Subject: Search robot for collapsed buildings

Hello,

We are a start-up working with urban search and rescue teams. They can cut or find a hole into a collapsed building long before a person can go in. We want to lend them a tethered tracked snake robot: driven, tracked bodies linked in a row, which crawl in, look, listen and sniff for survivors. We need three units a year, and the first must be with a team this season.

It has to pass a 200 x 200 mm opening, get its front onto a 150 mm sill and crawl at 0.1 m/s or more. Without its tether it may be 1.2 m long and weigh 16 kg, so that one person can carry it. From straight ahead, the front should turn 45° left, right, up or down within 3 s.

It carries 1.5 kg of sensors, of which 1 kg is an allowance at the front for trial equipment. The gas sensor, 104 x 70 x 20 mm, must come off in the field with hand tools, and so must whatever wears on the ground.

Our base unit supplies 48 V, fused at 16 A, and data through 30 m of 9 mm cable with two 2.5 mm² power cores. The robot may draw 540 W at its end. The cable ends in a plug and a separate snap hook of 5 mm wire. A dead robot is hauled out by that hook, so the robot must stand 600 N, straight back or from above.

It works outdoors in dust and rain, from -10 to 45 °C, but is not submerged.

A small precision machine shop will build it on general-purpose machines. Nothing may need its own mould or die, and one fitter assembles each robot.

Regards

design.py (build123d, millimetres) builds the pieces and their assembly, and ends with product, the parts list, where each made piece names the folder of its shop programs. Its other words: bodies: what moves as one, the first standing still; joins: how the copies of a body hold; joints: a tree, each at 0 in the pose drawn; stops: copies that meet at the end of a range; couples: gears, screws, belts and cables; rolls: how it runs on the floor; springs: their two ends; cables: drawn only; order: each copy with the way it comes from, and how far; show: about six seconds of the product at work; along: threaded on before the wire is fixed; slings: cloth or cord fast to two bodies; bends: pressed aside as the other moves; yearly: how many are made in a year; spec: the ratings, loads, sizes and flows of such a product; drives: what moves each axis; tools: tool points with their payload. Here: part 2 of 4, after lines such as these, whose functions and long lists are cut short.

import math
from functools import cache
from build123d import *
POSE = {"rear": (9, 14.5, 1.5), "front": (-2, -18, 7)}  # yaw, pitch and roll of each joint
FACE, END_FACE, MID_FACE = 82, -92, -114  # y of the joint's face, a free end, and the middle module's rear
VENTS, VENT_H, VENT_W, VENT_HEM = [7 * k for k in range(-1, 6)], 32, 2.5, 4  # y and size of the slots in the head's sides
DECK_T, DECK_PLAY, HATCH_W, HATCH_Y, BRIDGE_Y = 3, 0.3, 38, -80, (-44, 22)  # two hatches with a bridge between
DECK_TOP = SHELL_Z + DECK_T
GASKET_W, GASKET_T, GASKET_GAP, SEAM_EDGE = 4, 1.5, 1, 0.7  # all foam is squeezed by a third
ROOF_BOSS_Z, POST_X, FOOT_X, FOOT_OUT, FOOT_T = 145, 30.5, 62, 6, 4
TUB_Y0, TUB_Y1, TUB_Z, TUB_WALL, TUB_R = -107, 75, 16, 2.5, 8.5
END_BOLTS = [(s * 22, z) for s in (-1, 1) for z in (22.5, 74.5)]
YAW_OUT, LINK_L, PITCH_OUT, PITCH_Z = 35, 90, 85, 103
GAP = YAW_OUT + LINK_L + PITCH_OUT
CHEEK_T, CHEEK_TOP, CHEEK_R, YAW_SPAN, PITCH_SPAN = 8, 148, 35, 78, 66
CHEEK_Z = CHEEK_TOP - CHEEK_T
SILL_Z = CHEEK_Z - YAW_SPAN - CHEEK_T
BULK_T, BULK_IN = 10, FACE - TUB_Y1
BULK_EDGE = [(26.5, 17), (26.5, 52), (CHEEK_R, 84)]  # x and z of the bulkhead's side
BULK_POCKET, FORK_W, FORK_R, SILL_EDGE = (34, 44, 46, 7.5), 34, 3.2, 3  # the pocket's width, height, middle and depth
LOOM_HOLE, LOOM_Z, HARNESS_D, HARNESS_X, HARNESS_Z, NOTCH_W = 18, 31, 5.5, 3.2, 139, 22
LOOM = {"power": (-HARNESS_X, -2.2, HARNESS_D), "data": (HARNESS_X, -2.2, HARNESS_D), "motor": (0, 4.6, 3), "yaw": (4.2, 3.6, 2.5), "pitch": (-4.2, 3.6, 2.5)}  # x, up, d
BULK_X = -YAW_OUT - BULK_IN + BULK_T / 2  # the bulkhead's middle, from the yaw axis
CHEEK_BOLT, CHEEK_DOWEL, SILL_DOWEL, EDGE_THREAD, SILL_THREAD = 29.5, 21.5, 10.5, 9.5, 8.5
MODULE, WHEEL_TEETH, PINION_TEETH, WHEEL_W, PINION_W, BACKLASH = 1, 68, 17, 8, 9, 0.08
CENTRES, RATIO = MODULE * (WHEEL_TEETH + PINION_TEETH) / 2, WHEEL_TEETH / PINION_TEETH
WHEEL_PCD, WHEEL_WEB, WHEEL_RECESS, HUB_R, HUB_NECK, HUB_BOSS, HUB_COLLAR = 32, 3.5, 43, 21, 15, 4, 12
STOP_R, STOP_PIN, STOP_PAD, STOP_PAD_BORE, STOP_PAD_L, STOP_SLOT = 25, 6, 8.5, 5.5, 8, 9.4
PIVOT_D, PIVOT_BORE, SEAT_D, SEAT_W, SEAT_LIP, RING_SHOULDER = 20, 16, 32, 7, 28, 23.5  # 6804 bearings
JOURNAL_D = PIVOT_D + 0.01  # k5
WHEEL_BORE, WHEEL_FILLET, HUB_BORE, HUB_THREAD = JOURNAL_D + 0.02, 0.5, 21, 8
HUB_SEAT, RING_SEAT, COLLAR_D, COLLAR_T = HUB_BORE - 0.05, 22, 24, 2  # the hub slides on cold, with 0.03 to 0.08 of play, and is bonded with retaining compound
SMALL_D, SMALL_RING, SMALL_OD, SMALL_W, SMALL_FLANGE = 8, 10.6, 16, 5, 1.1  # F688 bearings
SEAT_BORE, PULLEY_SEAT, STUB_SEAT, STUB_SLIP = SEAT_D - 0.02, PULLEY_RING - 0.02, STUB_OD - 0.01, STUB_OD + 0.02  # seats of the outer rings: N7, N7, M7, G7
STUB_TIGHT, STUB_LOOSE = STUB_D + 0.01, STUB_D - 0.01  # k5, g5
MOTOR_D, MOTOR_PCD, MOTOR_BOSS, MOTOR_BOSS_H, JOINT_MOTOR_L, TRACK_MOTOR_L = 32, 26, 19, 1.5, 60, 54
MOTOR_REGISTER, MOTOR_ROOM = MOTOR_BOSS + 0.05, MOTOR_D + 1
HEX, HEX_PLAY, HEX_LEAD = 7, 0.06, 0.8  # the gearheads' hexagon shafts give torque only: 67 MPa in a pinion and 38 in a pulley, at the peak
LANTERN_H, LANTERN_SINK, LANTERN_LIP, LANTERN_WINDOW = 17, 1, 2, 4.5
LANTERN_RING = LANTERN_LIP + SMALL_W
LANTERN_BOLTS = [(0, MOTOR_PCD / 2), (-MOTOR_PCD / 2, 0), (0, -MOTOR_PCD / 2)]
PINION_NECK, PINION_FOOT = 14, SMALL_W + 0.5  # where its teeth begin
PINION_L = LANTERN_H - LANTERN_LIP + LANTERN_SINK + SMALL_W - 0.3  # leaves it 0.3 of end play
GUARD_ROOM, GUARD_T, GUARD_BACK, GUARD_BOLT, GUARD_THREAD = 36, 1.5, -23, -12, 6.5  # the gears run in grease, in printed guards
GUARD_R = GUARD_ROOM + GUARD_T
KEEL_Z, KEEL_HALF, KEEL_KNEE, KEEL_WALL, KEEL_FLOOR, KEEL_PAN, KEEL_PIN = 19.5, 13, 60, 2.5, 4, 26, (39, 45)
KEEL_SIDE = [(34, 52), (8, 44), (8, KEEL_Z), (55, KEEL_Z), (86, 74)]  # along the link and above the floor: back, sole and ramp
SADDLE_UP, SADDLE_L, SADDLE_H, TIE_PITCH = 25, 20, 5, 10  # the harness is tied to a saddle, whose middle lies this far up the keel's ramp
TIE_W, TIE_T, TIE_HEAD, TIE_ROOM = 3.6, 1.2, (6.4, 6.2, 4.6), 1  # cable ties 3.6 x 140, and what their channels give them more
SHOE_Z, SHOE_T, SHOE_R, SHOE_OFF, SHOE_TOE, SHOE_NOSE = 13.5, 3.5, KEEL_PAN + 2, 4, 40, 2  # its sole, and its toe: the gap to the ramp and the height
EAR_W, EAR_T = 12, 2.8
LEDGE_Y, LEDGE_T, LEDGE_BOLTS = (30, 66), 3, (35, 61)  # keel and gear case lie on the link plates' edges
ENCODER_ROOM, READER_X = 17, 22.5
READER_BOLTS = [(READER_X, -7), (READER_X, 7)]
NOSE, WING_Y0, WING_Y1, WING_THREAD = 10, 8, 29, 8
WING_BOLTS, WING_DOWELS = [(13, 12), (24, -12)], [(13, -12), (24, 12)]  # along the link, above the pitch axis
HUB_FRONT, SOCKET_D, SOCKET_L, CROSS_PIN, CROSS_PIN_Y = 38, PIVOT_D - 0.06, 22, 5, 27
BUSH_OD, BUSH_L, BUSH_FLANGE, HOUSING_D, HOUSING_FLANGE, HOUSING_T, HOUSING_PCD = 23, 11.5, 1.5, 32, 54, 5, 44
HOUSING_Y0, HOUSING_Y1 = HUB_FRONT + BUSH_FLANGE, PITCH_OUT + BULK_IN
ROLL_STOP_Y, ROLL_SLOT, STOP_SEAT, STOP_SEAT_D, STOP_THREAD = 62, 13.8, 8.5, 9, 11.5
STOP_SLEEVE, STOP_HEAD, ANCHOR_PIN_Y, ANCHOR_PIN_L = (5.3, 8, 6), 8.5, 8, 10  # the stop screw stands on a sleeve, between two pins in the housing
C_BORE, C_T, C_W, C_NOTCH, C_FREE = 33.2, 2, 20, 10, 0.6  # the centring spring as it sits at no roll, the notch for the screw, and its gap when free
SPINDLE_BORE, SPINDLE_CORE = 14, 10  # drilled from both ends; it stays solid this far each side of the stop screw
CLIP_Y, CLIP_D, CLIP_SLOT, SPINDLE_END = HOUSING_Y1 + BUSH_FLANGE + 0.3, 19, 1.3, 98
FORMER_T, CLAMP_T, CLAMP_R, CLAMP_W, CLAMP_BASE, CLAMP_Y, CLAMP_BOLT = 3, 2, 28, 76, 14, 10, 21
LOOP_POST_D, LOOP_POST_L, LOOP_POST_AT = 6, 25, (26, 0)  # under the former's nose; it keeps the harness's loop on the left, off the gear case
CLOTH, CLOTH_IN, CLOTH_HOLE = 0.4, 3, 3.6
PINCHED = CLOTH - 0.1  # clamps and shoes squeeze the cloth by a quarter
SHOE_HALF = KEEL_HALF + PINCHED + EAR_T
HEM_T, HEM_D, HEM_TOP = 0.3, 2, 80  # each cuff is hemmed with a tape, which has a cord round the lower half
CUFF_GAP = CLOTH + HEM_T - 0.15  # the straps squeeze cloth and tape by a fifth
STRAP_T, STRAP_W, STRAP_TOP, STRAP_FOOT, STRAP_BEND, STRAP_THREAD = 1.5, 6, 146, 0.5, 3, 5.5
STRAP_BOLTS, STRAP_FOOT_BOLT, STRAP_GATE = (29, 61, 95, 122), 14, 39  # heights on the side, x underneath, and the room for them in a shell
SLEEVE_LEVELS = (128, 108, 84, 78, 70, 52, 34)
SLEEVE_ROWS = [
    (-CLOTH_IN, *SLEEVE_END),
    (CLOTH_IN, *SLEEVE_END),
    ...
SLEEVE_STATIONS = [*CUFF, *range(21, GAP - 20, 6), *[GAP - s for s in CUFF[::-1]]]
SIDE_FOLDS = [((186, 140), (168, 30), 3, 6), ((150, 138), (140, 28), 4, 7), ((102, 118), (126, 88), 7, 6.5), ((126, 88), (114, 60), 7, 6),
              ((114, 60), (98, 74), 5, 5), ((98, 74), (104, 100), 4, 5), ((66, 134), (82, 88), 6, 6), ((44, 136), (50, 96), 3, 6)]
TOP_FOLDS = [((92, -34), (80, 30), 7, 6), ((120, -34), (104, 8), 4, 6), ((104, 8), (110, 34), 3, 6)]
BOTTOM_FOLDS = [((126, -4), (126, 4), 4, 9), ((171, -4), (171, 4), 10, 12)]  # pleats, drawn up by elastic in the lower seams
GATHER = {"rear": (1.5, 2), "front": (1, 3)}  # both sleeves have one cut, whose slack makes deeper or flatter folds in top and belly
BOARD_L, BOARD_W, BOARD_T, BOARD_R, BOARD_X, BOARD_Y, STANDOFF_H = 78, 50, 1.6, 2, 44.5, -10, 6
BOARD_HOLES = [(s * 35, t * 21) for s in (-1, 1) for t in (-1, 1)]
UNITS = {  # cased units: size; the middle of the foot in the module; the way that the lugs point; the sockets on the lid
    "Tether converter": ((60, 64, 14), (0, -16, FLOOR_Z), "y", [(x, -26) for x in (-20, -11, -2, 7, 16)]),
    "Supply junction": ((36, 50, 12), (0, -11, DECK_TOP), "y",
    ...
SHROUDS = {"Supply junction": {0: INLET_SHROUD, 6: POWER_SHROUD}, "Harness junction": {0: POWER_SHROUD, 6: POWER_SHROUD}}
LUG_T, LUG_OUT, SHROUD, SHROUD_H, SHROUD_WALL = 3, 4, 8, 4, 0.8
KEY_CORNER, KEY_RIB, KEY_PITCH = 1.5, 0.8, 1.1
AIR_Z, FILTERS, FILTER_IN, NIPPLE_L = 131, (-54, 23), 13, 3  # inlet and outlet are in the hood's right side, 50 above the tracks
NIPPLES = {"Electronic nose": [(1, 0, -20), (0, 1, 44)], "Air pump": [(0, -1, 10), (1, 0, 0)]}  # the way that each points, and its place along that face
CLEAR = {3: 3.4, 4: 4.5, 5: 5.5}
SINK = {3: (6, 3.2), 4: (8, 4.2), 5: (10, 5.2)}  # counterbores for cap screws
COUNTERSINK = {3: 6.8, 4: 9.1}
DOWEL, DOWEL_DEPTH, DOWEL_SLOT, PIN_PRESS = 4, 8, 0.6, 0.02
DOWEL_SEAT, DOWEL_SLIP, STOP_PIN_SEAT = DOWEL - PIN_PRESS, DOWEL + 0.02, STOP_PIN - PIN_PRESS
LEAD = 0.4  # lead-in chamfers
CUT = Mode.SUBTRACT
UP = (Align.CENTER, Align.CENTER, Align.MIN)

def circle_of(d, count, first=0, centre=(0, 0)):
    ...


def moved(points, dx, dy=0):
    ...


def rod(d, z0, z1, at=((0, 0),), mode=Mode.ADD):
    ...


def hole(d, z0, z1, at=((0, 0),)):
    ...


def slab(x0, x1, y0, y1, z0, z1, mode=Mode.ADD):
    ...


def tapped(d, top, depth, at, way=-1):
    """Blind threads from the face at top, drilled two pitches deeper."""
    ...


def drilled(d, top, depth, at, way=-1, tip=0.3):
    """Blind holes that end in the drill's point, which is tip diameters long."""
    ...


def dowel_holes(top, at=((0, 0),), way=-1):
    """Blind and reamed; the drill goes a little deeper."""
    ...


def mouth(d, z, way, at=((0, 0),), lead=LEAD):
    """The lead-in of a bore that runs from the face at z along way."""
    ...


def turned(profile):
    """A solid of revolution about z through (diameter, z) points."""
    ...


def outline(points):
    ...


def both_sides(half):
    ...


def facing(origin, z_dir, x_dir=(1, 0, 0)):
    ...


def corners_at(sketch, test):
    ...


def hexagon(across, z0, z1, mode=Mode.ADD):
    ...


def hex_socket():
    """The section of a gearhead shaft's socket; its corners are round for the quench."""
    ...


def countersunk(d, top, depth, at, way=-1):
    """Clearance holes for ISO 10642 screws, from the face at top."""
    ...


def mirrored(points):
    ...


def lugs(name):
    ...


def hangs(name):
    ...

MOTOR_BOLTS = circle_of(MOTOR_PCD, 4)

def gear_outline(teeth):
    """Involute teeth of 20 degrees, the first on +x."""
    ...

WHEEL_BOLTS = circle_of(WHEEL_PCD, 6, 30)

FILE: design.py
PINION_ENDS = (  # from each end to the teeth; the motor's end is pressed into its bearing, the other slides in
    [(STUB_TIGHT - 2 * LEAD, 0), (STUB_TIGHT, LEAD), (STUB_TIGHT, SMALL_W), (PINION_NECK, SMALL_W), (PINION_NECK, PINION_FOOT)],
    [(STUB_LOOSE - 2 * LEAD, PINION_L), (STUB_LOOSE, PINION_L - LEAD), (STUB_LOOSE, PINION_L - SMALL_W), (PINION_NECK, PINION_L - SMALL_W), (PINION_NECK, PINION_FOOT + PINION_W)])


@cache
def make_pinion():
    """Runs between two 6801 bearings, which take 660 N each at the peak and bear 1040."""
    with BuildPart() as part:
        add(turned([(0, 0), *PINION_ENDS[0], *PINION_ENDS[1][::-1], (0, PINION_L)]))
        extrude(Pos(0, 0, PINION_FOOT) * gear_outline(PINION_TEETH), amount=PINION_W)
        extrude(hex_socket(), amount=PINION_L, mode=CUT)
        mouth(HEX, 0, 1, lead=HEX_LEAD)
    return part.part


LANTERN_TOP, LANTERN_D = LANTERN_H + LANTERN_SINK, MOTOR_D - 0.05
LANTERN_OUTSIDE = [(LANTERN_D, 0), (LANTERN_D, LANTERN_TOP - LEAD), (LANTERN_D - 2 * LEAD, LANTERN_TOP)]


LANTERN_INSIDE = [(STUB_SLIP + 2 * LEAD, LANTERN_TOP), (STUB_SLIP, LANTERN_TOP - LEAD), (STUB_SLIP, LANTERN_LIP), (MOTOR_REGISTER, LANTERN_LIP), (MOTOR_REGISTER, 0)]


@cache
def make_motor_lantern():
    """Stands the gear motor off its cheek and holds the pinion's near bearing; it is open toward the wheel."""
    with BuildPart() as part:
        add(turned([*LANTERN_OUTSIDE, *LANTERN_INSIDE]))
        slab(LANTERN_WINDOW, MOTOR_D, -MOTOR_D, MOTOR_D, LANTERN_RING, LANTERN_TOP, CUT)
        hole(CLEAR[3], 0, LANTERN_TOP, LANTERN_BOLTS)
    return part.part


def pivot_profile(span):
    """From the encoder's end: journal, the ring's seat, the collar that stops ring and hub, the hub's seat, and the journal for wheel and bearing."""
    end, d, collar, hub = span + SEAT_W, JOURNAL_D, ENCODER_ROOM - COLLAR_T, span - WHEEL_W - 1.5
    return [(d - 2 * LEAD, -SEAT_W), (d, LEAD - SEAT_W), (d, 0), (RING_SEAT, 0), (RING_SEAT, collar), (COLLAR_D, collar), (COLLAR_D, ENCODER_ROOM),
            (HUB_SEAT, ENCODER_ROOM), (HUB_SEAT, hub - 1), (d, hub), (d, end - LEAD), (d - 2 * LEAD, end)]


@cache
def make_yaw_pivot():
    return turned([(PIVOT_BORE, -SEAT_W), *pivot_profile(YAW_SPAN), (PIVOT_BORE, YAW_SPAN + SEAT_W)])


@cache
def make_pitch_pivot():
    return turned([(PIVOT_BORE, -SEAT_W), *pivot_profile(PITCH_SPAN), (PIVOT_BORE, PITCH_SPAN + SEAT_W)])


def bearing_seat():
    hole(SEAT_BORE, 0, SEAT_W)
    mouth(SEAT_BORE, 0, 1)
    hole(SEAT_LIP, 0, CHEEK_T)


def drive_seats():
    """What a cheek needs on the wheel's side: lantern, the pinion's far bearing and stop pin."""
    at = [(-CENTRES, 0)]
    hole(MOTOR_D, 0, LANTERN_SINK, at)
    hole(STUB_SEAT, 0, LANTERN_SINK + SMALL_W, at)
    hole(MOTOR_BOSS, 0, LANTERN_SINK + SMALL_W + 0.5, at)
    countersunk(3, CHEEK_T, CHEEK_T, moved(LANTERN_BOLTS, -CENTRES))
    hole(STOP_PIN_SEAT, 0, CHEEK_T, [(STOP_R, 0)])


def sunk_bolts(at, face, d=4):
    hole(CLEAR[d], 0, CHEEK_T, at)
    hole(SINK[d][0], face, abs(face - SINK[d][1]), at)


def dowel_pair(at):
    """A round hole locates; a slot that points at it only clocks."""
    (x0, y0), (x1, y1) = at
    hole(DOWEL_SLIP, 0, CHEEK_T, [(x0, y0)])
    with BuildSketch(mode=Mode.PRIVATE) as slot:
        with Locations((x1, y1)):
            SlotCenterToCenter(DOWEL_SLOT, DOWEL_SLIP, math.degrees(math.atan2(y1 - y0, x1 - x0)))
    extrude(slot.sketch, amount=CHEEK_T, mode=CUT)


def edge_threads(xs, edges):
    """M3 in a cheek's long edges."""
    with Locations(Plane.XZ):
        for y in edges:
            tapped(3, -y, GUARD_THREAD, [(x, CHEEK_T / 2) for x in xs], math.copysign(1, y))


CLAMP_BOLTS = [(CLAMP_Y - YAW_OUT, s * CLAMP_BOLT) for s in (-1, 1)]
CHEEK_BOLTS = [(BULK_X, s * CHEEK_BOLT) for s in (-1, 1)]
CHEEK_DOWELS = [(BULK_X, s * CHEEK_DOWEL) for s in (-1, 1)]
SILL_BOLTS, SILL_DOWELS = [(BULK_X, 0)], [(BULK_X, s * SILL_DOWEL) for s in (-1, 1)]
LEDGE_THREADS = [y - LINK_L for y in LEDGE_BOLTS]


def round_nose():
    """The round top that shows through the sleeve."""
    Circle(CHEEK_R)
    Rectangle(YAW_OUT + BULK_IN, 2 * CHEEK_R, align=(Align.MAX, Align.CENTER))


@cache
def make_top_cheek():
    with BuildPart() as part:
        with BuildSketch() as sketch:
            round_nose()
            with Locations((-CENTRES, 0)):
                Circle(MOTOR_D / 2 + 3)
            fillet(corners_at(sketch, lambda x, y: x < -YAW_OUT and 10 < abs(y) < CHEEK_R - 1), 5.5)
        extrude(amount=CHEEK_T)
        bearing_seat()
        drive_seats()
        sunk_bolts(CHEEK_BOLTS, CHEEK_T)
        dowel_pair(CHEEK_DOWELS)
        hole(3, 0, CHEEK_T, CLAMP_BOLTS)
        edge_threads([GUARD_BOLT], (-CHEEK_R, CHEEK_R))
    return part.part


@cache
def make_bottom_cheek():
    """Its tail fills the bottom of the bulkhead's fork."""
    tail = BULK_X - 7
    with BuildPart() as part:
        with BuildSketch() as sketch:
            with Locations((NOSE / 2, 0)):
                SlotCenterToCenter(NOSE, 2 * HUB_R)
            Rectangle(-tail, FORK_W - 0.4, align=(Align.MAX, Align.CENTER))
            fillet(corners_at(sketch, lambda x, y: tail + 1 < x < -1), 6)
            fillet(corners_at(sketch, lambda x, y: x < BULK_X), 3.5)
        extrude(amount=CHEEK_T)
        chamfer(part.edges().group_by(Axis.Z)[-1], SILL_EDGE)
        bearing_seat()
        sunk_bolts(SILL_BOLTS, 0, 5)
        dowel_pair(SILL_DOWELS)
        hole(3, 0, CHEEK_T, READER_BOLTS)
    return part.part


def wing_holes(points, flip):
    return [(y - LINK_L, flip * z) for y, z in points]


def link_plate(flip):
    with BuildPart() as part:
        with BuildSketch() as sketch:
            with Locations((NOSE, 0)):
                Circle(HUB_R)
                Rectangle(LINK_L + NOSE - WING_Y0, 2 * HUB_R, align=(Align.MAX, Align.CENTER))
            fillet(sketch.vertices().group_by(Axis.X)[0], 4)
        extrude(amount=CHEEK_T)
        bearing_seat()
        sunk_bolts(wing_holes(WING_BOLTS, flip), CHEEK_T)
        dowel_pair(wing_holes(WING_DOWELS, flip))
    return part.part


@cache
def make_drive_link_plate():
    with BuildPart() as part:
        add(link_plate(1))
        drive_seats()
        edge_threads(LEDGE_THREADS, (-HUB_R, HUB_R))
    return part.part


@cache
def make_encoder_link_plate():
    with BuildPart() as part:
        add(link_plate(-1))
        hole(MOTOR_ROOM, 0, CHEEK_T, [(-CENTRES, 0)])
        hole(3, 0, CHEEK_T, READER_BOLTS)
        edge_threads(LEDGE_THREADS, (HUB_R,))
    return part.part


def hub_bore(length):
    """Bonded on its pivot, against the collar. The drive's torque passes the bond by: the wheel is screwed to a boss, which turns in the guard's floor."""
    rod(2 * HUB_R, -HUB_BOSS, 0)
    hole(HUB_BORE, -length, 0)
    mouth(HUB_BORE, -length, 1)
    tapped(4, 0, HUB_THREAD, WHEEL_BOLTS)


CROSS_H, HUB_W = (span - ENCODER_ROOM - WHEEL_W - 1 for span in (YAW_SPAN, PITCH_SPAN))
CROSS_AXIS = PITCH_Z - (CHEEK_Z - WHEEL_W - 1)  # the pitch axis, from the cross block's top
HUB_AXIS = WHEEL_W + 1 - PITCH_SPAN / 2  # the roll axis, from the pitch hub's wheel face


@cache
def make_cross_block():
    half = PITCH_SPAN / 2
    with BuildPart() as part:
        with BuildSketch(Plane.XY.offset(-HUB_BOSS)) as top:
            Circle(HUB_R)
            with Locations((WING_Y0, 0)):
                Rectangle(WING_Y1 - WING_Y0, 2 * half, align=(Align.MIN, Align.CENTER))
            fillet(corners_at(top, lambda x, y: abs(x - WING_Y0) < 0.1 and abs(y) < half - 1), 6.5)
        extrude(amount=HUB_BOSS - HUB_COLLAR)
        with BuildSketch(Plane.XY.offset(-HUB_BOSS)) as body:
            Circle(HUB_NECK)
            with Locations((WING_Y0, 0)):
                Rectangle(WING_Y1 - WING_Y0, 2 * half, align=(Align.MIN, Align.CENTER))
            fillet(corners_at(body, lambda x, y: abs(x - WING_Y0) < 0.1 and abs(y) < half - 1), 6.5)
            with Locations((HUB_NECK, 0)):
                RectangleRounded(40, 2 * half - 24, 6.5, align=(Align.MIN, Align.CENTER), mode=CUT)
        extrude(amount=HUB_BOSS - CROSS_H)
        hub_bore(CROSS_H)
        with Locations(Plane.XZ):
            for side in (-1, 1):
                tapped(4, side * half, WING_THREAD, moved(WING_BOLTS, 0, CROSS_AXIS), -side)
                dowel_holes(side * half, moved(WING_DOWELS, 0, CROSS_AXIS), -side)
    return part.part


@cache
def make_pitch_hub():
    with BuildPart() as part:
        for radius, depth in ((HUB_R, HUB_COLLAR), (HUB_NECK, HUB_W)):
            with BuildSketch(Plane.XY.offset(-HUB_BOSS)) as sketch:
                Circle(radius)
                Rectangle(HUB_FRONT, 2 * HUB_NECK, align=(Align.MIN, Align.CENTER))
                if radius > HUB_NECK:
                    fillet(corners_at(sketch, lambda x, y: 1 < x < radius and abs(y) > 1), 6.5)
            extrude(amount=HUB_BOSS - depth)
        hub_bore(HUB_W)
        with Locations(Plane.YZ):
            hole(SOCKET_D, HUB_FRONT, HUB_FRONT - SOCKET_L, [(0, HUB_AXIS)])
            mouth(SOCKET_D, HUB_FRONT, -1, [(0, HUB_AXIS)])
        with Locations(Plane.XZ):
            hole(CROSS_PIN, -HUB_NECK, HUB_NECK, [(CROSS_PIN_Y, HUB_AXIS)])
    return part.part


@cache
def make_yaw_guard():
    """A cup round and under the yaw wheel; the top cheek is its lid."""
    floor = -WHEEL_W - 2
    with BuildPart() as part:
        for radius, z0, z1, mode in ((GUARD_R, floor - GUARD_T, CHEEK_T - 0.3, Mode.ADD), (GUARD_ROOM, floor, 0, CUT), (CHEEK_R + 0.1, 0, CHEEK_T, CUT),
                                     (HUB_R + 0.7, floor - GUARD_T, floor, CUT)):
            with BuildSketch(Plane.XY.offset(z0)):
                Circle(radius)
                Rectangle(GUARD_R, 2 * radius, align=(Align.MAX, Align.CENTER))
            extrude(amount=z1 - z0, mode=mode)
        slab(-GUARD_R, GUARD_BACK, -GUARD_R, GUARD_R, floor - GUARD_T, CHEEK_T, CUT)
        with Locations(Plane.XZ):
            for side in (-1, 1):
                countersunk(3, side * GUARD_R, GUARD_R - CHEEK_R, [(GUARD_BOLT, CHEEK_T / 2)], -side)
    return part.part


# ---------------------------------------------------------------- on the link: origin on the floor under the yaw axis, y toward the head
LINK_IN, LINK_OUT, LINK_LOW = PITCH_SPAN / 2, PITCH_SPAN / 2 + CHEEK_T, PITCH_Z - HUB_R
CASE_IN, MOTOR_Y = LINK_IN - WHEEL_W - 2, LINK_L - CENTRES
LEDGE_X = LINK_IN + CHEEK_T / 2


def gear_room():
    """What pitch wheel, pinion, lantern, hub and link plate need."""
    throat = MOTOR_D / 2 + 0.3
    with Locations(Plane.YZ):
        hole(2 * GUARD_ROOM, CASE_IN, LINK_IN, [(LINK_L, PITCH_Z)])
        slab(MOTOR_Y, LINK_L, PITCH_Z - throat, PITCH_Z + throat, CASE_IN, LINK_IN, CUT)
        hole(2 * throat + 0.2, 0, LINK_IN, [(MOTOR_Y, PITCH_Z)])
        hole(2 * HUB_R + 1.4, 0, CASE_IN, [(LINK_L, PITCH_Z)])
        slab(0, LINK_L + NOSE, LINK_LOW, PITCH_Z + HUB_R, LINK_IN, LINK_OUT, CUT)
        hole(2 * HUB_R + 0.4, LINK_IN, LINK_OUT, [(LINK_L + NOSE, PITCH_Z)])


def gear_case(way):
    """The half over (1) or under (-1) the pitch gears, before their room is cut."""
    with BuildPart() as part:
        with Locations(Plane.YZ):
            rod(2 * GUARD_R, CASE_IN - GUARD_T, LINK_IN + GUARD_T, [(LINK_L, PITCH_Z)])
            slab(MOTOR_Y, LINK_L, PITCH_Z - HUB_R + LEDGE_T, PITCH_Z + HUB_R - LEDGE_T, CASE_IN - GUARD_T, LINK_IN)
        slab(0, LINK_OUT, 0, 2 * LINK_L, PITCH_Z + way * 0.1, PITCH_Z + way * 2 * GUARD_R, Mode.INTERSECT)
    return part.part


def ledge(side, way):
    """A foot on a link plate's upper (1) or lower (-1) edge, with room for its screws' heads."""
    edge, at = PITCH_Z + way * HUB_R, [(side * LEDGE_X, y) for y in LEDGE_BOLTS]
    slab(side * (LINK_IN - KEEL_WALL), side * (LINK_OUT + 0.3), *LEDGE_Y, edge, edge + way * LEDGE_T)
    countersunk(3, edge + way * LEDGE_T, LEDGE_T, at, -way)
    hole(COUNTERSINK[3] + 0.2, edge + way * LEDGE_T, edge + way * HUB_R, at)


@cache
def make_gear_case():
    with BuildPart() as part:
        add(gear_case(1))
        ledge(1, 1)
        gear_room()
    return part.part


DUCT_RAMP = Vector(KEEL_SIDE[3]) + Vector(-KEEL_WALL / 3, KEEL_FLOOR), Vector(KEEL_SIDE[4]) + Vector(-1.4 * KEEL_WALL, 0)  # its foot and its top
RAMP_ANGLE = (DUCT_RAMP[1] - DUCT_RAMP[0]).get_angle(Vector(1, 0))
SADDLE = Pos(0, DUCT_RAMP[0].X, DUCT_RAMP[0].Y) * Rot(RAMP_ANGLE, 0, 0) * Pos(0, SADDLE_UP)  # x across, y up the ramp, z off it
TIES = [(0, s * TIE_PITCH / 2) for s in (-1, 1)]


def tie_band(width, thickness):
    """A band round both cables of the harness and a bridge of the saddle under them."""
    with BuildPart() as part:
        with BuildSketch(Plane.XZ):
            with Locations((0, SADDLE_H + HARNESS_D / 4)):
                for more, mode in ((thickness, Mode.ADD), (0, CUT)):
                    RectangleRounded(2 * HARNESS_D + 2 * more, 1.5 * HARNESS_D + 2 * more, HARNESS_D / 2 + more, mode=mode)
        extrude(amount=width / 2, both=True)
    return part.part


def tie_saddle():
    """It spans the duct. Each channel is curved, so that a tie pushed down one side comes up the other."""
    with BuildPart() as part:
        slab(1 - KEEL_HALF, KEEL_HALF - 1, -SADDLE_L / 2, SADDLE_L / 2, -1, SADDLE_H)
        fillet(part.edges().filter_by(Axis.X).group_by(Axis.Z)[-1], 2)
        with Locations(*TIES):
            add(tie_band(TIE_W + TIE_ROOM, TIE_T + TIE_ROOM), mode=CUT)
    return part.part


def keel_hull(inset):
    """The keel's body, or with inset the duct in it."""
    (back, _), _, _, _, (prow, brow) = KEEL_SIDE
    side = [(0, KEEL_Z + KEEL_FLOOR), *[(p.X, p.Y) for p in DUCT_RAMP], (LINK_L, brow), (LINK_L, PITCH_Z), (0, PITCH_Z)] if inset else [*KEEL_SIDE, (prow, LINK_LOW), (back, LINK_LOW)]
    flare = KEEL_KNEE + 0.4 * inset, KEEL_KNEE + 0.4 * inset + LINK_IN - KEEL_HALF
    with BuildPart() as part:
        with BuildSketch(Plane.YZ):
            outline(side)
        extrude(amount=LINK_IN, both=True)
        with BuildSketch(Plane.XZ):
            outline(both_sides([(KEEL_HALF - inset, 0), (KEEL_HALF - inset, flare[0]), (LINK_IN - inset, flare[1]), (LINK_IN - inset, PITCH_Z)]))
        extrude(amount=-LINK_L, mode=Mode.INTERSECT)
    return part.part


@cache
def make_link_keel():
    """A cable duct that turns with the link and carries its shoe, narrow where the tracks pass; it is also the lower half of the gear case."""
    back = KEEL_SIDE[0][0]
    with BuildPart() as part:
        add(keel_hull(0))
        add(keel_hull(KEEL_WALL), mode=CUT)
        rod(2 * KEEL_PAN, KEEL_Z, KEEL_Z + KEEL_FLOOR)  # a pan under the cables where they turn
        with Locations(SADDLE):
            add(tie_saddle())
        slab(1 - LINK_IN, LINK_IN - 1, back, back + 6, LINK_LOW - LEDGE_T, LINK_LOW)
        add(gear_case(-1))
        for side in (-1, 1):
            ledge(side, -1)
            with Locations(Plane.YZ):
                rod(8, side * KEEL_HALF, side * (KEEL_HALF - 6), [KEEL_PIN])
                hole(4, side * KEEL_HALF, side * (KEEL_HALF - 6), [KEEL_PIN])
        gear_room()
    return part.part


@cache
def make_keel_shoe():
    """The skid, outside the cloth: a sole under keel and pan, and a toe before the ramp. It pins the sleeve's waist between its ears and
    on its pad, and stands clear elsewhere, so that the cloth is free to twist. Two screws change it."""
    (heel, _), (prow, brow), (y, z) = *KEEL_SIDE[3:], KEEL_PIN
    slope, top = (prow - heel) / (brow - KEEL_Z), SHOE_Z + SHOE_T
    ramp = lambda height, off: (heel + (height - KEEL_Z) * slope + off * math.hypot(1, slope), height)
    with BuildPart() as part:
        with BuildSketch(Plane.YZ) as side:
            outline([(0, SHOE_Z), ramp(SHOE_Z, SHOE_OFF + SHOE_T), ramp(SHOE_TOE, SHOE_OFF + SHOE_T), ramp(SHOE_TOE, SHOE_OFF), ramp(top, SHOE_OFF), (0, top)])
            for height, radius in ((SHOE_Z, 6 + SHOE_T), (top, 6), (SHOE_TOE, 1.2)):
                fillet(corners_at(side, lambda u, v: u > heel / 2 and abs(v - height) < 0.01), radius)
        extrude(amount=SHOE_HALF, both=True)
        add(turned([(0, SHOE_Z), (2 * SHOE_R - 6 * SHOE_NOSE, SHOE_Z), (2 * SHOE_R, SHOE_Z + SHOE_NOSE), (2 * SHOE_R, top), (0, top)]))
        with BuildSketch(Plane.YZ):
            with Locations((y, z)):
                Circle(EAR_W / 2)
                Rectangle(EAR_W, z - top, align=(Align.CENTER, Align.MAX))
        extrude(amount=SHOE_HALF, both=True)
        slab(-KEEL_HALF - PINCHED, KEEL_HALF + PINCHED, y - EAR_W, y + EAR_W, KEEL_Z - PINCHED, z + EAR_W, CUT)
        with Locations(Plane.YZ):
            for way in (-1, 1):
                countersunk(3, way * SHOE_HALF, EAR_T, [KEEL_PIN], -way)
    return part.part


# ---------------------------------------------------------------- roll pivot: z along it, from the pitch axis; y up
SPINDLE_D, SPINDLE_Y = PIVOT_D - 0.03, HUB_FRONT - SOCKET_L


@cache
def make_roll_spindle():
    d = SPINDLE_D
    with BuildPart() as part:
        add(turned([(0, SPINDLE_Y), (d - 2 * LEAD, SPINDLE_Y), (d, SPINDLE_Y + LEAD), (d, CLIP_Y), (CLIP_D, CLIP_Y), (CLIP_D, CLIP_Y + CLIP_SLOT), (d, CLIP_Y + CLIP_SLOT),  # DIN 471 groove
                    (d, SPINDLE_END - LEAD), (d - 2 * LEAD, SPINDLE_END), (0, SPINDLE_END)]))
        for end, inward in ((SPINDLE_Y, 1), (SPINDLE_END, -1)):
            drilled(SPINDLE_BORE, end, abs(end - ROLL_STOP_Y) - SPINDLE_CORE, [(0, 0)], inward, tip=0.18)
        with Locations(Plane.ZX):
            hole(CROSS_PIN, -d, d, [(CROSS_PIN_Y, 0)])
            hole(STOP_SEAT_D, STOP_SEAT, d, [(ROLL_STOP_Y, 0)])
            tapped(5, STOP_SEAT, STOP_THREAD, [(ROLL_STOP_Y, 0)])
    return part.part


HOUSING_BOLTS = circle_of(HOUSING_PCD, 4, 45)
HOUSING_SEAT = HOUSING_Y1 - BULK_T
ANCHOR_PINS = [(ROLL_STOP_Y + s * ANCHOR_PIN_Y, 0) for s in (-1, 1)]
HOUSING_OUTSIDE = [(HOUSING_D - 1, HOUSING_Y0), (HOUSING_D, HOUSING_Y0 + 0.5), (HOUSING_D, HOUSING_SEAT - HOUSING_T), (HOUSING_FLANGE, HOUSING_SEAT - HOUSING_T), (HOUSING_FLANGE, HOUSING_SEAT),
                   (HOUSING_D - 0.05, HOUSING_SEAT), (HOUSING_D - 0.05, HOUSING_Y1 - LEAD), (HOUSING_D - 0.05 - 2 * LEAD, HOUSING_Y1)]

@cache
def make_roll_housing():
    with BuildPart() as part:
        add(turned([(BUSH_OD, HOUSING_Y0), *HOUSING_OUTSIDE, (BUSH_OD, HOUSING_Y1)]))
        hole(CLEAR[4], HOUSING_SEAT - HOUSING_T, HOUSING_SEAT, HOUSING_BOLTS)
        with BuildSketch(Plane.ZX):
            with Locations((ROLL_STOP_Y, 0)):
                SlotOverall(ROLL_SLOT, STOP_SLOT, rotation=90)
        extrude(amount=HOUSING_D, mode=CUT)
        with Locations(Plane.ZX):
            hole(DOWEL_SEAT, 0, HOUSING_D, ANCHOR_PINS)
    return part.part


C_LENGTH = (math.pi - math.asin(DOWEL / C_BORE)) * (C_BORE + C_T)  # of the strip
C_DEPTH = (math.asin(STOP_HEAD / C_BORE) - math.asin(DOWEL / C_BORE)) * (C_BORE + C_T) / 2  # of its notches


def spring_shape(joint):
    """A centring spring as the roll spreads it: its inner radius, and the angles from the top at which it begins, on the pins, and ends, on the screw."""
    roll, radius = math.radians(POSE[joint][2]), C_BORE / 2
    for _ in range(5):
        first = math.asin(DOWEL / 2 / radius)
        last = 2 * math.pi - roll - math.asin(STOP_HEAD / 2 / radius) + C_DEPTH / (radius + C_T / 2)
        radius = C_LENGTH / (last - first) - C_T / 2
    return radius, math.degrees(first), math.degrees(last)


@cache
def make_centring_spring(joint):
    """A C of spring strip round the housing. Its ends grip the housing's pins and the spindle's stop screw at once, so a roll either way spreads it.
    At 49 N/mm and 3.4 of preload it holds the roll at zero up to 2.9 N m, and gives 5.6 N m, at 840 MPa, on the stop. The raised head, turned
    45 degrees with its payload, tips the middle module with 1.8 N m; the bushes drag 0.3 N m."""
    radius, first, last = spring_shape(joint)
    notch = math.degrees(C_DEPTH / (radius + C_T / 2))
    with BuildPart() as part:
        for start, sweep_by, width, more, mode in ((first, last - first, C_W, 0, Mode.ADD), (last - notch, 360 - last + first + 2 * notch, C_NOTCH, 1, CUT)):
            with BuildSketch(Plane.XZ.rotated((0, 0, 90 + start))):
                with Locations((radius + C_T / 2, 0)):
                    Rectangle(C_T + more, width)
            revolve(axis=Axis.Z, revolution_arc=sweep_by, mode=mode)
    return part.part


# ---------------------------------------------------------------- bulkheads: x across, y up from the floor, z off the tub
def strap_bolts(side):
    """Where a cuff strap's screws enter the bulkhead's side and bottom; z points out."""
    edge = BULK_EDGE + [(CHEEK_R, CHEEK_TOP)]
    flanks = [facing((side * (x0 + (x1 - x0) * (z - z0) / (z1 - z0)), z, BULK_IN), (side * (z1 - z0), x0 - x1, 0), (0, 0, 1))
              for z in STRAP_BOLTS for (x0, z0), (x1, z1) in zip(edge, edge[1:]) if z0 < z < z1]
    return flanks + [facing((side * STRAP_FOOT_BOLT, BULK_EDGE[0][1], BULK_IN), (0, -1, 0))]


def bulkhead(top):
    with BuildPart() as part:
        with BuildSketch() as sketch:
            outline(both_sides(BULK_EDGE + [(CHEEK_R, top)]))
            fillet(sketch.vertices().group_by(Axis.Y)[0], STRAP_BEND - CUFF_GAP)
        extrude(amount=BULK_T)
        hole(CLEAR[4], 0, BULK_T, END_BOLTS)
        for side in (-1, 1):
            for place in strap_bolts(side):
                with Locations(place):
                    tapped(3, 0, STRAP_THREAD, [(0, 0)])
    return part.part


def edge_at(z):
    """The frame of a bulkhead's edge that looks up."""
    return facing((0, z, BULK_T / 2), (0, 1, 0))


@cache
def make_yaw_bulkhead():
    with BuildPart() as part:
        add(bulkhead(CHEEK_Z))
        with BuildSketch():
            with Locations((0, SILL_Z)):  # the yaw motor stands in the fork
                RectangleRounded(FORK_W, 100, FORK_R, align=(Align.CENTER, Align.MIN))
            with Locations((0, LOOM_Z)):
                Circle(LOOM_HOLE / 2)
        extrude(amount=BULK_T, mode=CUT)
        with Locations(edge_at(CHEEK_Z)):
            tapped(4, 0, EDGE_THREAD, [(y, 0) for _, y in CHEEK_BOLTS])
            dowel_holes(0, [(y, 0) for _, y in CHEEK_DOWELS])
        with Locations(edge_at(SILL_Z)):
            tapped(5, 0, SILL_THREAD, [(0, 0)])
            dowel_holes(0, [(y, 0) for _, y in SILL_DOWELS])
    return part.part


@cache
def make_roll_bulkhead():
    top = CHEEK_TOP - FORMER_T
    with BuildPart() as part:
        add(bulkhead(top))
        with BuildSketch():
            with Locations((0, top)):  # the harness is laid in from above with its plugs on, and the former shuts it in
                RectangleRounded(NOTCH_W, 4 * (top - HARNESS_Z), FORK_R)
        extrude(amount=BULK_T, mode=CUT)
        with BuildSketch(Plane.XY.offset(BULK_T)):
            with Locations((0, BULK_POCKET[2])):
                RectangleRounded(*BULK_POCKET[:2], 6)
        extrude(amount=-BULK_POCKET[3], mode=CUT)
        hole(HOUSING_D, 0, BULK_T, [(0, PITCH_Z)])
        mouth(HOUSING_D, BULK_T, -1, [(0, PITCH_Z)])
        hole(4, 0, BULK_T, moved(HOUSING_BOLTS, 0, PITCH_Z))
        with Locations(edge_at(top)):
            tapped(3, 0, EDGE_THREAD, [(y, 0) for _, y in CHEEK_BOLTS])
    return part.part


# ---------------------------------------------------------------- sleeves
@cache
def make_sleeve_former():
    with BuildPart() as part:
        with BuildSketch():
            round_nose()
            Circle(17, mode=CUT)
        extrude(amount=FORMER_T)
        hole(3, 0, FORMER_T, CLAMP_BOLTS)
        countersunk(3, FORMER_T, FORMER_T, CHEEK_BOLTS + [LOOP_POST_AT])
    return part.part


@cache
def make_sleeve_clamp():
    back = 0.5 - YAW_OUT
    with BuildPart() as part:
        with BuildSketch():
            with Locations((CLAMP_Y - YAW_OUT, 0)):
                Circle(CLAMP_R)
            with Locations((back, 0)):
                Rectangle(2 * CLAMP_R, 2 * CLAMP_W, align=(Align.MAX, Align.CENTER), mode=CUT)
                RectangleRounded(CLAMP_BASE, CLAMP_W, 1.5, align=(Align.MIN, Align.CENTER))
        extrude(amount=CLAMP_T)
        hole(CLEAR[3], 0, CLAMP_T, CLAMP_BOLTS)
    return part.part


def strap_line(off=CUFF_GAP):
    """The inner face of a cuff strap, from its top round the bulkhead's corner."""
    (low, bottom), (_, knee), (high, hip) = BULK_EDGE
    slip = off * math.tan(math.atan2(high - low, hip - knee) / 2)
    return [(high + off, STRAP_TOP), (high + off, hip - slip), (low + off, knee - slip), (low + off, bottom - off), (STRAP_FOOT, bottom - off)]


@cache
def make_cuff_strap():
    """Clamps the side and half the bottom of a sleeve's cuff to the bulkhead's edge."""
    with BuildPart() as part:
        with BuildSketch() as sketch:
            with BuildLine() as line:
                Polyline(*strap_line())
                fillet([v for v in line.vertices() if STRAP_FOOT < v.X and v.Y < STRAP_TOP], STRAP_BEND)
                offset(amount=STRAP_T, side=Side.LEFT)
            make_face()
        extrude(amount=STRAP_W / 2, both=True)
        for place in strap_bolts(1):
            with Locations(Pos(0, 0, -BULK_IN) * place):
                hole(CLEAR[3], 0, STRAP_T + 1)
    return part.part


@cache
def make_cuff_hem():
    """Piping, sewn on along a cuff's edge. Its tape doubles the cloth round the screws; its cord lies sheltered behind the straps and is
    over three times as thick as their gap, so the cuff can't slide out."""
    _, hip, knee, corner, _ = strap_line(HEM_D / 2)
    top, under = Vector(hip) + (Vector(knee) - Vector(hip)) * (hip[1] - HEM_TOP) / (hip[1] - knee[1]), (CUFF_GAP + CLOTH - HEM_T) / 2
    with BuildPart() as part:
        with BuildSketch():
            with BuildLine() as line:
                Polyline(*both_sides(strap_line(under)[:-1]))
                fillet([v for v in line.vertices() if v.Y < STRAP_TOP], STRAP_BEND - CUFF_GAP + under)
                offset(amount=HEM_T, side=Side.LEFT)
            make_face()
        extrude(amount=STRAP_W / 2, both=True)
        with Locations(*[Pos(0, 0, -BULK_IN) * place for place in strap_bolts(1) + strap_bolts(-1)]):
            hole(CLOTH_HOLE, 0, 1)
        with BuildLine(Plane.XY.offset(-(STRAP_W + HEM_D) / 2)) as line:
            Polyline(*both_sides([(top.X, top.Y), knee, corner]))
            fillet([v for v in line.vertices() if v.Y < HEM_TOP - 1], STRAP_BEND - CUFF_GAP + HEM_D / 2)
        with BuildSketch(Plane(line.wire() @ 0, (0, 0, 1), line.wire() % 0)):
            Circle(HEM_D / 2)
            Rectangle(HEM_D / 2, HEM_D / 2, align=Align.MIN)
        sweep(path=line.wire())
    return part.part


def bent(yaw, pitch, roll):
    """From the face of the module behind to the straight joint's own coordinates, as its three axes stand."""
    axes = Pos(0, YAW_OUT + LINK_L, PITCH_Z)
    return Pos(0, YAW_OUT) * Rot(0, 0, yaw) * Pos(0, -YAW_OUT) * axes * Rot(pitch, 0, 0) * Rot(0, roll, 0) * axes.inverse()


def sleeve_frame(joint):
    yaw, pitch, roll = POSE[joint]
    return bent(yaw, pitch / 2, roll / 2)


def ease(value, start, end):
    t = min(max((value - start) / (end - start), 0), 1)
    return t * t * (3 - 2 * t)


def between(table, value):
    """Straight interpolation in rows that start with a rising key."""
    for a, b in zip(table, table[1:]):
        if value <= b[0] or b is table[-1]:
            t = min(max((value - a[0]) / (b[0] - a[0]), 0), 1)
            return [u + (v - u) * t for u, v in zip(a[1:], b[1:])]


def folds(table, s, across):
    """How far the cloth's folds stand out at a place."""
    heights = [0]
    for (s0, a0), (s1, a1), height, width in table:
        t = min(max(((s - s0) * (s1 - s0) + (across - a0) * (a1 - a0)) / ((s1 - s0) ** 2 + (a1 - a0) ** 2), 0), 1)
        heights.append(height * math.exp(-(math.hypot(s - s0 - t * (s1 - s0), across - a0 - t * (a1 - a0)) / width) ** 2))
    return max(heights) + min(heights)


def sleeve_section(joint, s):
    """The inside of the straight sleeve at s: (x, z) along top, right, bottom and left panel, clockwise."""
    half, edge, crown, *widths, low_half, low_edge, keel = between(SLEEVE_ROWS, s)

    def top(x):  # it drapes over the round cheek behind and the former ahead
        off = max(math.hypot(x, max(min(s, GAP - s) - YAW_OUT, 0)) - GUARD_R - 1, 0)
        loose = crown + (edge - crown) * (x / half) ** 2 + GATHER[joint][0] * folds(TOP_FOLDS, s, x)
        return max(loose, CHEEK_TOP - off) if off else CHEEK_TOP

    def side(way):
        z0, z1 = bottom(way * low_half), top(way * half)
        table = [(z0, low_half), *[(z, w) for z, w in zip(SLEEVE_LEVELS[::-1], widths[::-1]) if z0 + 3 < z < z1 - 3], (z1, half)]
        heights = [z0 + (z1 - z0) * k / 30 for k in range(31)]
        return [(way * (between(table, z)[0] + folds(SIDE_FOLDS, s, z) * ease(z, z0, z0 + 16) * ease(z, z1, z1 - 16)), z) for z in heights]

    bottom = lambda x: keel + (low_edge - keel) * (x / low_half) ** 2 + GATHER[joint][1] * folds(BOTTOM_FOLDS, s, x)
    steps = [k / 6 - 1 for k in range(13)]
    return {"top": [(half * u, top(half * u)) for u in steps], "right": side(1)[::-1],
            "bottom": [(-low_half * u, bottom(-low_half * u)) for u in steps], "left": side(-1)}


def sleeve_ribs(joint, panel, offset):
    """A panel's sections as the joint bends them, offset from the cloth's inside."""
    (yaw, pitch, roll), home, ribs = POSE[joint], sleeve_frame(joint).inverse(), []
    for s in SLEEVE_STATIONS:
        section, rib = sleeve_section(joint, s), []
        ring = [p for points in section.values() for p in points[:-1]]
        first = ring.index(section[panel][0])
        for i in range(first, first + len(section[panel])):
            before, here, after = (Vector(ring[j % len(ring)][0], s, ring[j % len(ring)][1]) for j in (i - 1, i, i + 1))
            along = (here - before).normalized() + (after - here).normalized()
            out = Vector(-along.Z, 0, along.X) * (2 / along.length ** 2)  # mitred at the seams
            low = ease(here.Z, 135, 40)
            share = ease(s, 85 + 20 * low, GAP - YAW_OUT - CHEEK_R + 40 * low)
            rib.append((home * bent(yaw * ease(s, 8, 44), pitch * share, roll * share) * Pos(here + out * offset)).position)
        ribs.append(rib)
    return ribs


def ribbon(inside, outside):
    a, b = (Edge.make_spline(c, parameters=list(range(len(c)))) for c in (inside, outside[::-1]))
    return Wire([a, Edge.make_line(a @ 1, b @ 0), b, Edge.make_line(b @ 1, a @ 0)])


def sleeve_holes(joint, panel):
    """Where the screws of clamps, straps and keel pass a panel; z along each."""
    home, side = sleeve_frame(joint).inverse(), PULLS[panel][0]
    ends = home, home * bent(*POSE[joint]) * Pos(0, GAP) * Rot(0, 0, 180)
    walls = [end * facing((0, -BULK_IN, 0), (0, 1, 0), (-1, 0, 0)) for end in ends]
    if panel == "top":
        return [end * Pos(s * CLAMP_BOLT, CLAMP_Y, CHEEK_TOP) for end in ends for s in (-1, 1)]
    if panel == "bottom":
        return [wall * strap_bolts(s)[-1] for wall in walls for s in (-1, 1)]
    pin = home * Pos(0, YAW_OUT) * Rot(0, 0, POSE[joint][0]) * facing((side * KEEL_HALF, *KEEL_PIN), PULLS[panel], (0, 1, 0))
    return [wall * bolt for wall, s in zip(walls, (-side, side)) for bolt in strap_bolts(s)[:-1]] + [pin]


PULLS = {"top": (0, 0, 1), "right": (1, 0, 0), "bottom": (0, 0, -1), "left": (-1, 0, 0)}


@cache
def make_sleeve_panel(joint, panel):
    """One of a sleeve's four sewn panels."""
    with BuildPart() as part:
        add(Solid.make_loft([ribbon(*pair) for pair in zip(sleeve_ribs(joint, panel, 0), sleeve_ribs(joint, panel, CLOTH))]))
        with Locations(*sleeve_holes(joint, panel)):
            Cylinder(CLOTH_HOLE / 2, 6, mode=CUT)
    return part.part


@cache
def make_drive_board():
    with BuildPart() as part:
        with BuildSketch():
            RectangleRounded(BOARD_L, BOARD_W, BOARD_R)
        extrude(amount=BOARD_T)
        hole(3.2, 0, BOARD_T, BOARD_HOLES)
    return part.part


# ---------------------------------------------------------------- bought parts
@cache
def make_screw(standard, d, length):
    head, height, key = {"ISO7380": {3: (5.7, 1.65, 2), 4: (7.6, 2.2, 2.5)}, "ISO4762": {3: (5.5, 3, 2.5), 4: (7, 4, 3), 5: (8.5, 5, 4)},
                         "ISO10642": {3: (6.72, 0, 2), 4: (8.96, 0, 2.5)}}[standard][d]
    shank = [(0, -length), (0.78 * d, -length), (d, 0.12 * d - length)]
    crown = {"ISO7380": [(d, 0), (head, 0), (head, 0.15 * height), (0.85 * head, 0.55 * height), (0.5 * head, height)],
             "ISO4762": [(d, 0), (head, 0), (head, 0.9 * height), (0.9 * head, height)], "ISO10642": [(d, (d - head) / 2), (head, 0)]}[standard]
    with BuildPart() as part:
        add(turned(shank + crown + [(0, height)]))
        hexagon(key, height - 0.4 * d, height, CUT)
    return part.part


@cache
def make_nut(d, across, height):
    with BuildPart() as part:
        hexagon(across, 0, height)
        hole(d, 0, height)
    return part.part


@cache
def make_ring(bore, d, height, below=0):
    """Inserts, pads, spacers and sleeves."""
    return turned([(bore, -below), (d, -below), (d, height - below), (bore, height - below)])


@cache
def make_dowel(d, length):
    return turned([(0, 0), (0.8 * d, 0), (d, 0.1 * d), (d, length - 0.1 * d), (0.8 * d, length), (0, length)])


@cache
def make_standoff(length, stud):
    with BuildPart() as part:
        hexagon(5.5, 0, length)
        rod(3, -stud, 0)
        hole(3, length, max(length - 8, 0.8))
    return part.part


@cache
def make_outer_ring(bore, d, width):
    return turned([(bore, 0), (d - 0.6, 0), (d, 0.3), (d, width - 0.3), (d - 0.6, width), (bore, width)])


@cache
def make_inner_ring(bore, d, width, below=0):
    z0, z1 = -below, width - below
    return turned([(bore, z0 + 0.3), (bore + 0.6, z0), (d, z0), (d, z1), (bore + 0.6, z1), (bore, z1 - 0.3)])


@cache
def make_flanged_ring(inner, d):
    """The flange lies below z = 0. The seals stand back from the inner ring's faces."""
    z0, z1, lip, seal = -SMALL_FLANGE, SMALL_W - SMALL_FLANGE, inner + 0.3, d - 2
    return turned([(lip, z0 + 0.3), (seal, z0 + 0.3), (seal, z0), (d + 2, z0), (d + 2, 0), (d, 0), (d, z1 - 0.3), (d - 0.6, z1), (seal, z1), (seal, z1 - 0.3), (lip, z1 - 0.3)])


@cache
def make_roll_bush():
    end = BUSH_FLANGE - BUSH_L
    return turned([(PIVOT_D, end), (BUSH_OD - 0.4, end), (BUSH_OD, end + 0.6), (BUSH_OD, 0), (30, 0), (30, BUSH_FLANGE), (PIVOT_D + 2, BUSH_FLANGE), (PIVOT_D, BUSH_FLANGE - 1)])


EXTERNAL_CIRCLIP_T = 1.2  # ring thickness
EXTERNAL_CIRCLIP_LUG = 4  # height of the lugs, across the ring
EXTERNAL_CIRCLIP_B = 2.6  # ring's width opposite the gap
EXTERNAL_CIRCLIP_HOLE = 2  # plier holes
EXTERNAL_CIRCLIP_WIDE = 4  # width of a lug, along the ring
EXTERNAL_CIRCLIP_GROOVE = 19  # groove diameter
EXTERNAL_CIRCLIP_GAP = 3.6  # gap between the lugs, fitted


def make_external_circlip_ring():
    inner = EXTERNAL_CIRCLIP_GROOVE / 2  # it sits on the groove's floor
    across = EXTERNAL_CIRCLIP_GAP / 2 + EXTERNAL_CIRCLIP_WIDE / 2  # from the middle to a plier hole
    with BuildPart() as ring:
        with BuildSketch() as flat:
            with Locations((0, 0.2 * EXTERNAL_CIRCLIP_B)):
                Circle(inner + 0.8 * EXTERNAL_CIRCLIP_B)  # off centre: the ring thins towards its lugs
            with Locations((-across, -0.6 * inner), (across, -0.6 * inner)):
                Rectangle(EXTERNAL_CIRCLIP_WIDE, inner + EXTERNAL_CIRCLIP_LUG, align=(Align.CENTER, Align.MAX))
            Circle(inner + EXTERNAL_CIRCLIP_LUG, mode=Mode.INTERSECT)
            Circle(inner, mode=Mode.SUBTRACT)
            Rectangle(EXTERNAL_CIRCLIP_GAP, inner + 2 * EXTERNAL_CIRCLIP_LUG, align=(Align.CENTER, Align.MAX), mode=Mode.SUBTRACT)
            fillet(flat.vertices(), 0.15 * EXTERNAL_CIRCLIP_B)
            down = math.sqrt((inner + EXTERNAL_CIRCLIP_LUG - EXTERNAL_CIRCLIP_HOLE) ** 2 - across**2)
            with Locations((-across, -down), (across, -down)):
                Circle(EXTERNAL_CIRCLIP_HOLE / 2, mode=Mode.SUBTRACT)  # for the pliers
        extrude(amount=EXTERNAL_CIRCLIP_T)
    return ring.part


SPRING_PIN_D = 5  # nominal diameter: that of the drilled hole
SPRING_PIN_L = 28  # length
SPRING_PIN_WALL = 1  # wall thickness
SPRING_PIN_CHAMFER = 1  # length of the tapered ends
SPRING_PIN_SLOT = 0.6  # slot width, fitted


def make_spring_pin_pin():
    with BuildPart() as pin:
        with Locations((0, 0, -SPRING_PIN_L / 2)):
            Cylinder(SPRING_PIN_D / 2, SPRING_PIN_L)
            chamfer(pin.edges().filter_by(GeomType.CIRCLE), SPRING_PIN_CHAMFER, 0.5 * SPRING_PIN_WALL)
            Cylinder(SPRING_PIN_D / 2 - SPRING_PIN_WALL, SPRING_PIN_L, mode=Mode.SUBTRACT)
        with Locations((0, -SPRING_PIN_D / 2, -SPRING_PIN_L / 2)):
            Box(SPRING_PIN_SLOT, SPRING_PIN_D, SPRING_PIN_L, mode=Mode.SUBTRACT)
    return pin.part


@cache
def make_gear_motor(length):
    """Planetary gearhead, with the flat brushless motor behind it; its face lies on z = 0."""
    with BuildPart() as part:
        add(turned([(0, -length), (MOTOR_D - 2, -length), (MOTOR_D, 1 - length), (MOTOR_D, 17.5 - length), (MOTOR_D - 1, 18 - length), (MOTOR_D, 18.5 - length),
                    (MOTOR_D, -0.4), (MOTOR_D - 0.8, 0), (MOTOR_BOSS, 0), (MOTOR_BOSS, MOTOR_BOSS_H), (0, MOTOR_BOSS_H)]))
        hole(10.1, -12, MOTOR_BOSS_H)
        hole(3, -7, 0, MOTOR_BOLTS)
    return part.part


@cache
def make_motor_shaft(length):
    """An 8 mm shaft with six flats."""
    d = SMALL_D - 0.1
    with BuildPart() as part:
        add(turned([(0, 0), (d, 0), (d, length - 0.6), (d - 1.2, length), (0, length)]))
        hexagon(HEX - HEX_PLAY, 0, length, Mode.INTERSECT)
        rod(10, -11.9, MOTOR_BOSS_H)
    return part.part


@cache
def make_encoder_ring():
    bore, top = RING_SEAT + 0.04, ENCODER_ROOM - COLLAR_T  # bonded with retaining compound
    return turned([(bore, 2), (34, 2), (34, 6), (bore + 3, 6), (bore + 3, top), (bore + 0.6, top), (bore, top - 0.3)])


@cache
def make_encoder_reader():
    with BuildPart() as part:
        slab(READER_X - 5, READER_X + 5, -10.5, 10.5, 0, 4)
        slab(READER_X - 5, READER_X + 5, -3.8, 3.8, 4, 8)
        hole(CLEAR[3], 0, 4, READER_BOLTS)
    return part.part


@cache
def make_loom_grommet():
    """Slit to take cables with their plugs on; it snaps into a yaw bulkhead and grips each."""
    d = LOOM_HOLE
    with BuildPart() as part:
        add(turned([(0, -2), (d - 1, -2), (d + 1.6, -0.5), (d + 1.6, 0), (d, 0), (d, BULK_T), (d + 4, BULK_T), (d + 4, BULK_T + 2), (0, BULK_T + 2)]))
        for x, up, bore in LOOM.values():
            hole(bore, -2, BULK_T + 2, [(-x, up)])
    return part.part


@cache
def make_harness_grommet():
    """A slit block in a roll bulkhead's notch, which the former squeezes by a ninth."""
    half = CHEEK_TOP - FORMER_T - HARNESS_Z
    with BuildPart() as part:
        for lip, z0, z1 in ((0, 0, BULK_T), (1.5, -1.5, 0), (1.5, BULK_T, BULK_T + 1.5)):
            with BuildSketch(Plane.XY.offset(z0)):
                with Locations((0, half)):
                    RectangleRounded(NOTCH_W + 2 * lip, 4 * half + 2 * lip, FORK_R)
            extrude(amount=z1 - z0)
        slab(-NOTCH_W, NOTCH_W, 1.25 * half, 4 * half, -2, BULK_T + 2, CUT)
        hole(HARNESS_D, -2, BULK_T + 2, [(-HARNESS_X, 0), (HARNESS_X, 0)])
    return part.part


@cache
def make_harness_tie():
    """Closed on the keel's saddle, with its tail cut flush."""
    top, tail = SADDLE_H + HARNESS_D, HARNESS_D + TIE_T / 2
    with BuildPart() as part:
        with Locations((tail, 0, top)):
            Box(*TIE_HEAD, align=UP)
        fillet(part.edges().filter_by(Axis.Z), TIE_T)
        add(tie_band(TIE_W, TIE_T))
        slab(HARNESS_D, HARNESS_D + TIE_T, -TIE_W / 2, TIE_W / 2, top - HARNESS_D / 2, top)
    return part.part


@cache
def make_loop_post():
    with BuildPart() as part:
        rod(LOOP_POST_D, 0, LOOP_POST_L)
        chamfer(part.edges().filter_by(GeomType.CIRCLE), 0.2)
        hole(3, 0, LOOP_POST_L)
    return part.part


@cache
def make_fork_gasket():
    """Foam tape down a yaw bulkhead's fork and across the bottom cheek; gear motor and lantern squeeze it, and shut the fork."""
    half, bottom = FORK_W / 2, SILL_Z + CHEEK_T
    with BuildPart() as part:
        slab(-half, half, bottom, CHEEK_Z, 0, GASKET_W)
        slab(GASKET_T - half, half - GASKET_T, bottom + GASKET_T, CHEEK_Z, 0, GASKET_W, CUT)
    return part.part


@cache
def make_gate_gasket():
    """Foam tape in a shell's gate, drawn upside down."""
    half, top, front = CHEEK_R + GASKET_GAP, CHEEK_TOP + GASKET_GAP, FACE - CLOTH_IN - DECK_PLAY
    with BuildPart() as part:
        slab(-half, half, -TUB_Y1, -front, -DECK_TOP, -top)
        slab(GASKET_T - half, half - GASKET_T, -TUB_Y1, -front, -DECK_TOP, GASKET_T - top, CUT)
    return part.part


@cache
def make_vent_membrane():
    with BuildPart() as part:
        with BuildSketch():
            RectangleRounded(VENTS[-1] - VENTS[0] + VENT_W + 2 * VENT_HEM, VENT_H + 2 * VENT_HEM, 3)
        extrude(amount=0.3)
    return part.part


def nipple(name, index):
    """The root of a unit's hose nipple, from the middle of its foot; z points out."""
    (length, width, _), (u, v, along) = UNITS[name][0], NIPPLES[name][index]
    return facing((u * length / 2 or along, -(v * width / 2 or along), ROOF_BOSS_Z - AIR_Z), (u, -v, 0), (0, 0, 1))


@cache
def make_unit(name):
    """A cased electronic unit with two lugs. Each socket has a cut corner, and a rib in a place of its own, so that no two
    take the same plug, nor one turned round; the tether converter has screw terminals."""
    (length, width, height), (x, y, _), way, sockets = UNITS[name]
    with BuildPart() as part:
        with BuildSketch():
            RectangleRounded(length, width, 2)
        extrude(amount=height)
        chamfer(part.edges().group_by(Axis.Z)[-1], 0.8)
        with BuildSketch():
            SlotCenterToCenter(math.dist(*lugs(name)), 7, 90 * (way == "y"))
        extrude(amount=LUG_T)
        hole(CLEAR[3], 0, LUG_T, moved(lugs(name), -x, -y))
        with BuildSketch(Plane.XY.offset(height)):
            for index, at in enumerate(mirrored(sockets) if hangs(name) else sockets):
                across, along = (v - 2 * SHROUD_WALL for v in SHROUDS.get(name, {}).get(index, (SHROUD, SHROUD)))
                with Locations(at):
                    if name == "Tether converter":
                        Circle(SHROUD / 2)
                        Circle(across / 2, mode=CUT)
                    else:
                        Rectangle(across + 2 * SHROUD_WALL, along + 2 * SHROUD_WALL)
                        u, v = across / 2, along / 2
                        Polygon((-u, -v), (u - KEY_CORNER, -v), (u, KEY_CORNER - v), (u, v), (-u, v), align=None, mode=CUT)
                        with Locations(((index // 2 - 2) * KEY_PITCH, (-1) ** index * v)):
                            Rectangle(KEY_RIB, 1.5 * KEY_RIB)
        extrude(amount=SHROUD_H)
        for index in range(len(NIPPLES.get(name, ()))):
            with Locations(nipple(name, index)):
                rod(4, 0, NIPPLE_L)
    return part.part


PANEL_PARTS = {  # (diameter, z) outlines; the panel's outer face is z = 0
    "camera": [(0, -28), (20, -28), (20, -12), (22, -12), (22, 0), (27, 0), (27, 2.5), (25.5, 4), (23.5, 4), (23.5, 2), (0, 2)],
    "camera window": [(0, 2), (23.5, 2), (23.5, 4), (18, 4.6), (9, 4.6), (8, 4), (6, 4), (4, 4.5), (0, 4.7)],
    "lamp": [(0, -20), (11.2, -20), (12, -19.6), (12, 0), (15, 0), (15, 2.5), (13.5, 4), (11, 4), (11, 1), (0, 1)],
    "lamp lens": [(0, 1), (11, 1), (11, 4), (8, 4.8), (0, 5.2)],
    "button": [(0, -30), (17, -30), (17, -16), (19, -16), (19, 0), (22, 0), (22, 1.2), (20.4, 2), (14.7, 2), (14.7, -3.1), (0, -3.1)],
    "button cap": [(0, -0.5), (14.5, -0.5), (14.5, 2), (14, 2.3), (0, 2.3)],
    "antenna socket": [(0, -14), (4, -14), (4, -8), (6.35, -8), (6.35, 0), (13, 0), (13, 1.5), (9, 2), (9, 4), (6.35, 4), (6.35, 10), (4.2, 10), (4.2, 8), (0, 8)],
    "tether socket": [(0, -16), (13, -16), (13, -8), (16, -8), (16, 0), (20, 0), (20, 2.5), (14, 2.5), (14, 11), (0, 11)],
    "tether plug": [(14, 3), (18, 3), (18, 8), (16.5, 8), (16.5, 10), (18, 10), (18, 12), (16.5, 12), (16.5, 14), (18, 14), (18, 16), (17, 16), (17, 36),
                    (15, 37), (15, 43), (11, 47), (0, 47), (0, 11), (14, 11)],
    "vent": [(0, -8), (16, -8), (16, 0), (20, 0), (20, 4), (17, 6), (0, 6)],
    "speaker": [(0, -5), (13.5, -5), (13.5, -3), (22, -3), (26, -1.1), (28, -1.1), (28, 0), (24, 0), (10, -1.8), (0, -1)],
    "microphone": [(0, -4.5), (9.7, -4.5), (9.7, -0.3), (9.1, 0), (0, 0)],
    "air filter": [(0, -FILTER_IN), (4, -FILTER_IN), (4, -8), (12, -8), (12, 0), (17, 0), (17, 3.5), (14, 5), (0, 5)],
    "tether grip": [(0, 4), (8, 4), (14, 12), (14, 44), (11, 50), (0, 50)],
}


@cache
def make_panel_part(name):
    return turned(PANEL_PARTS[name])
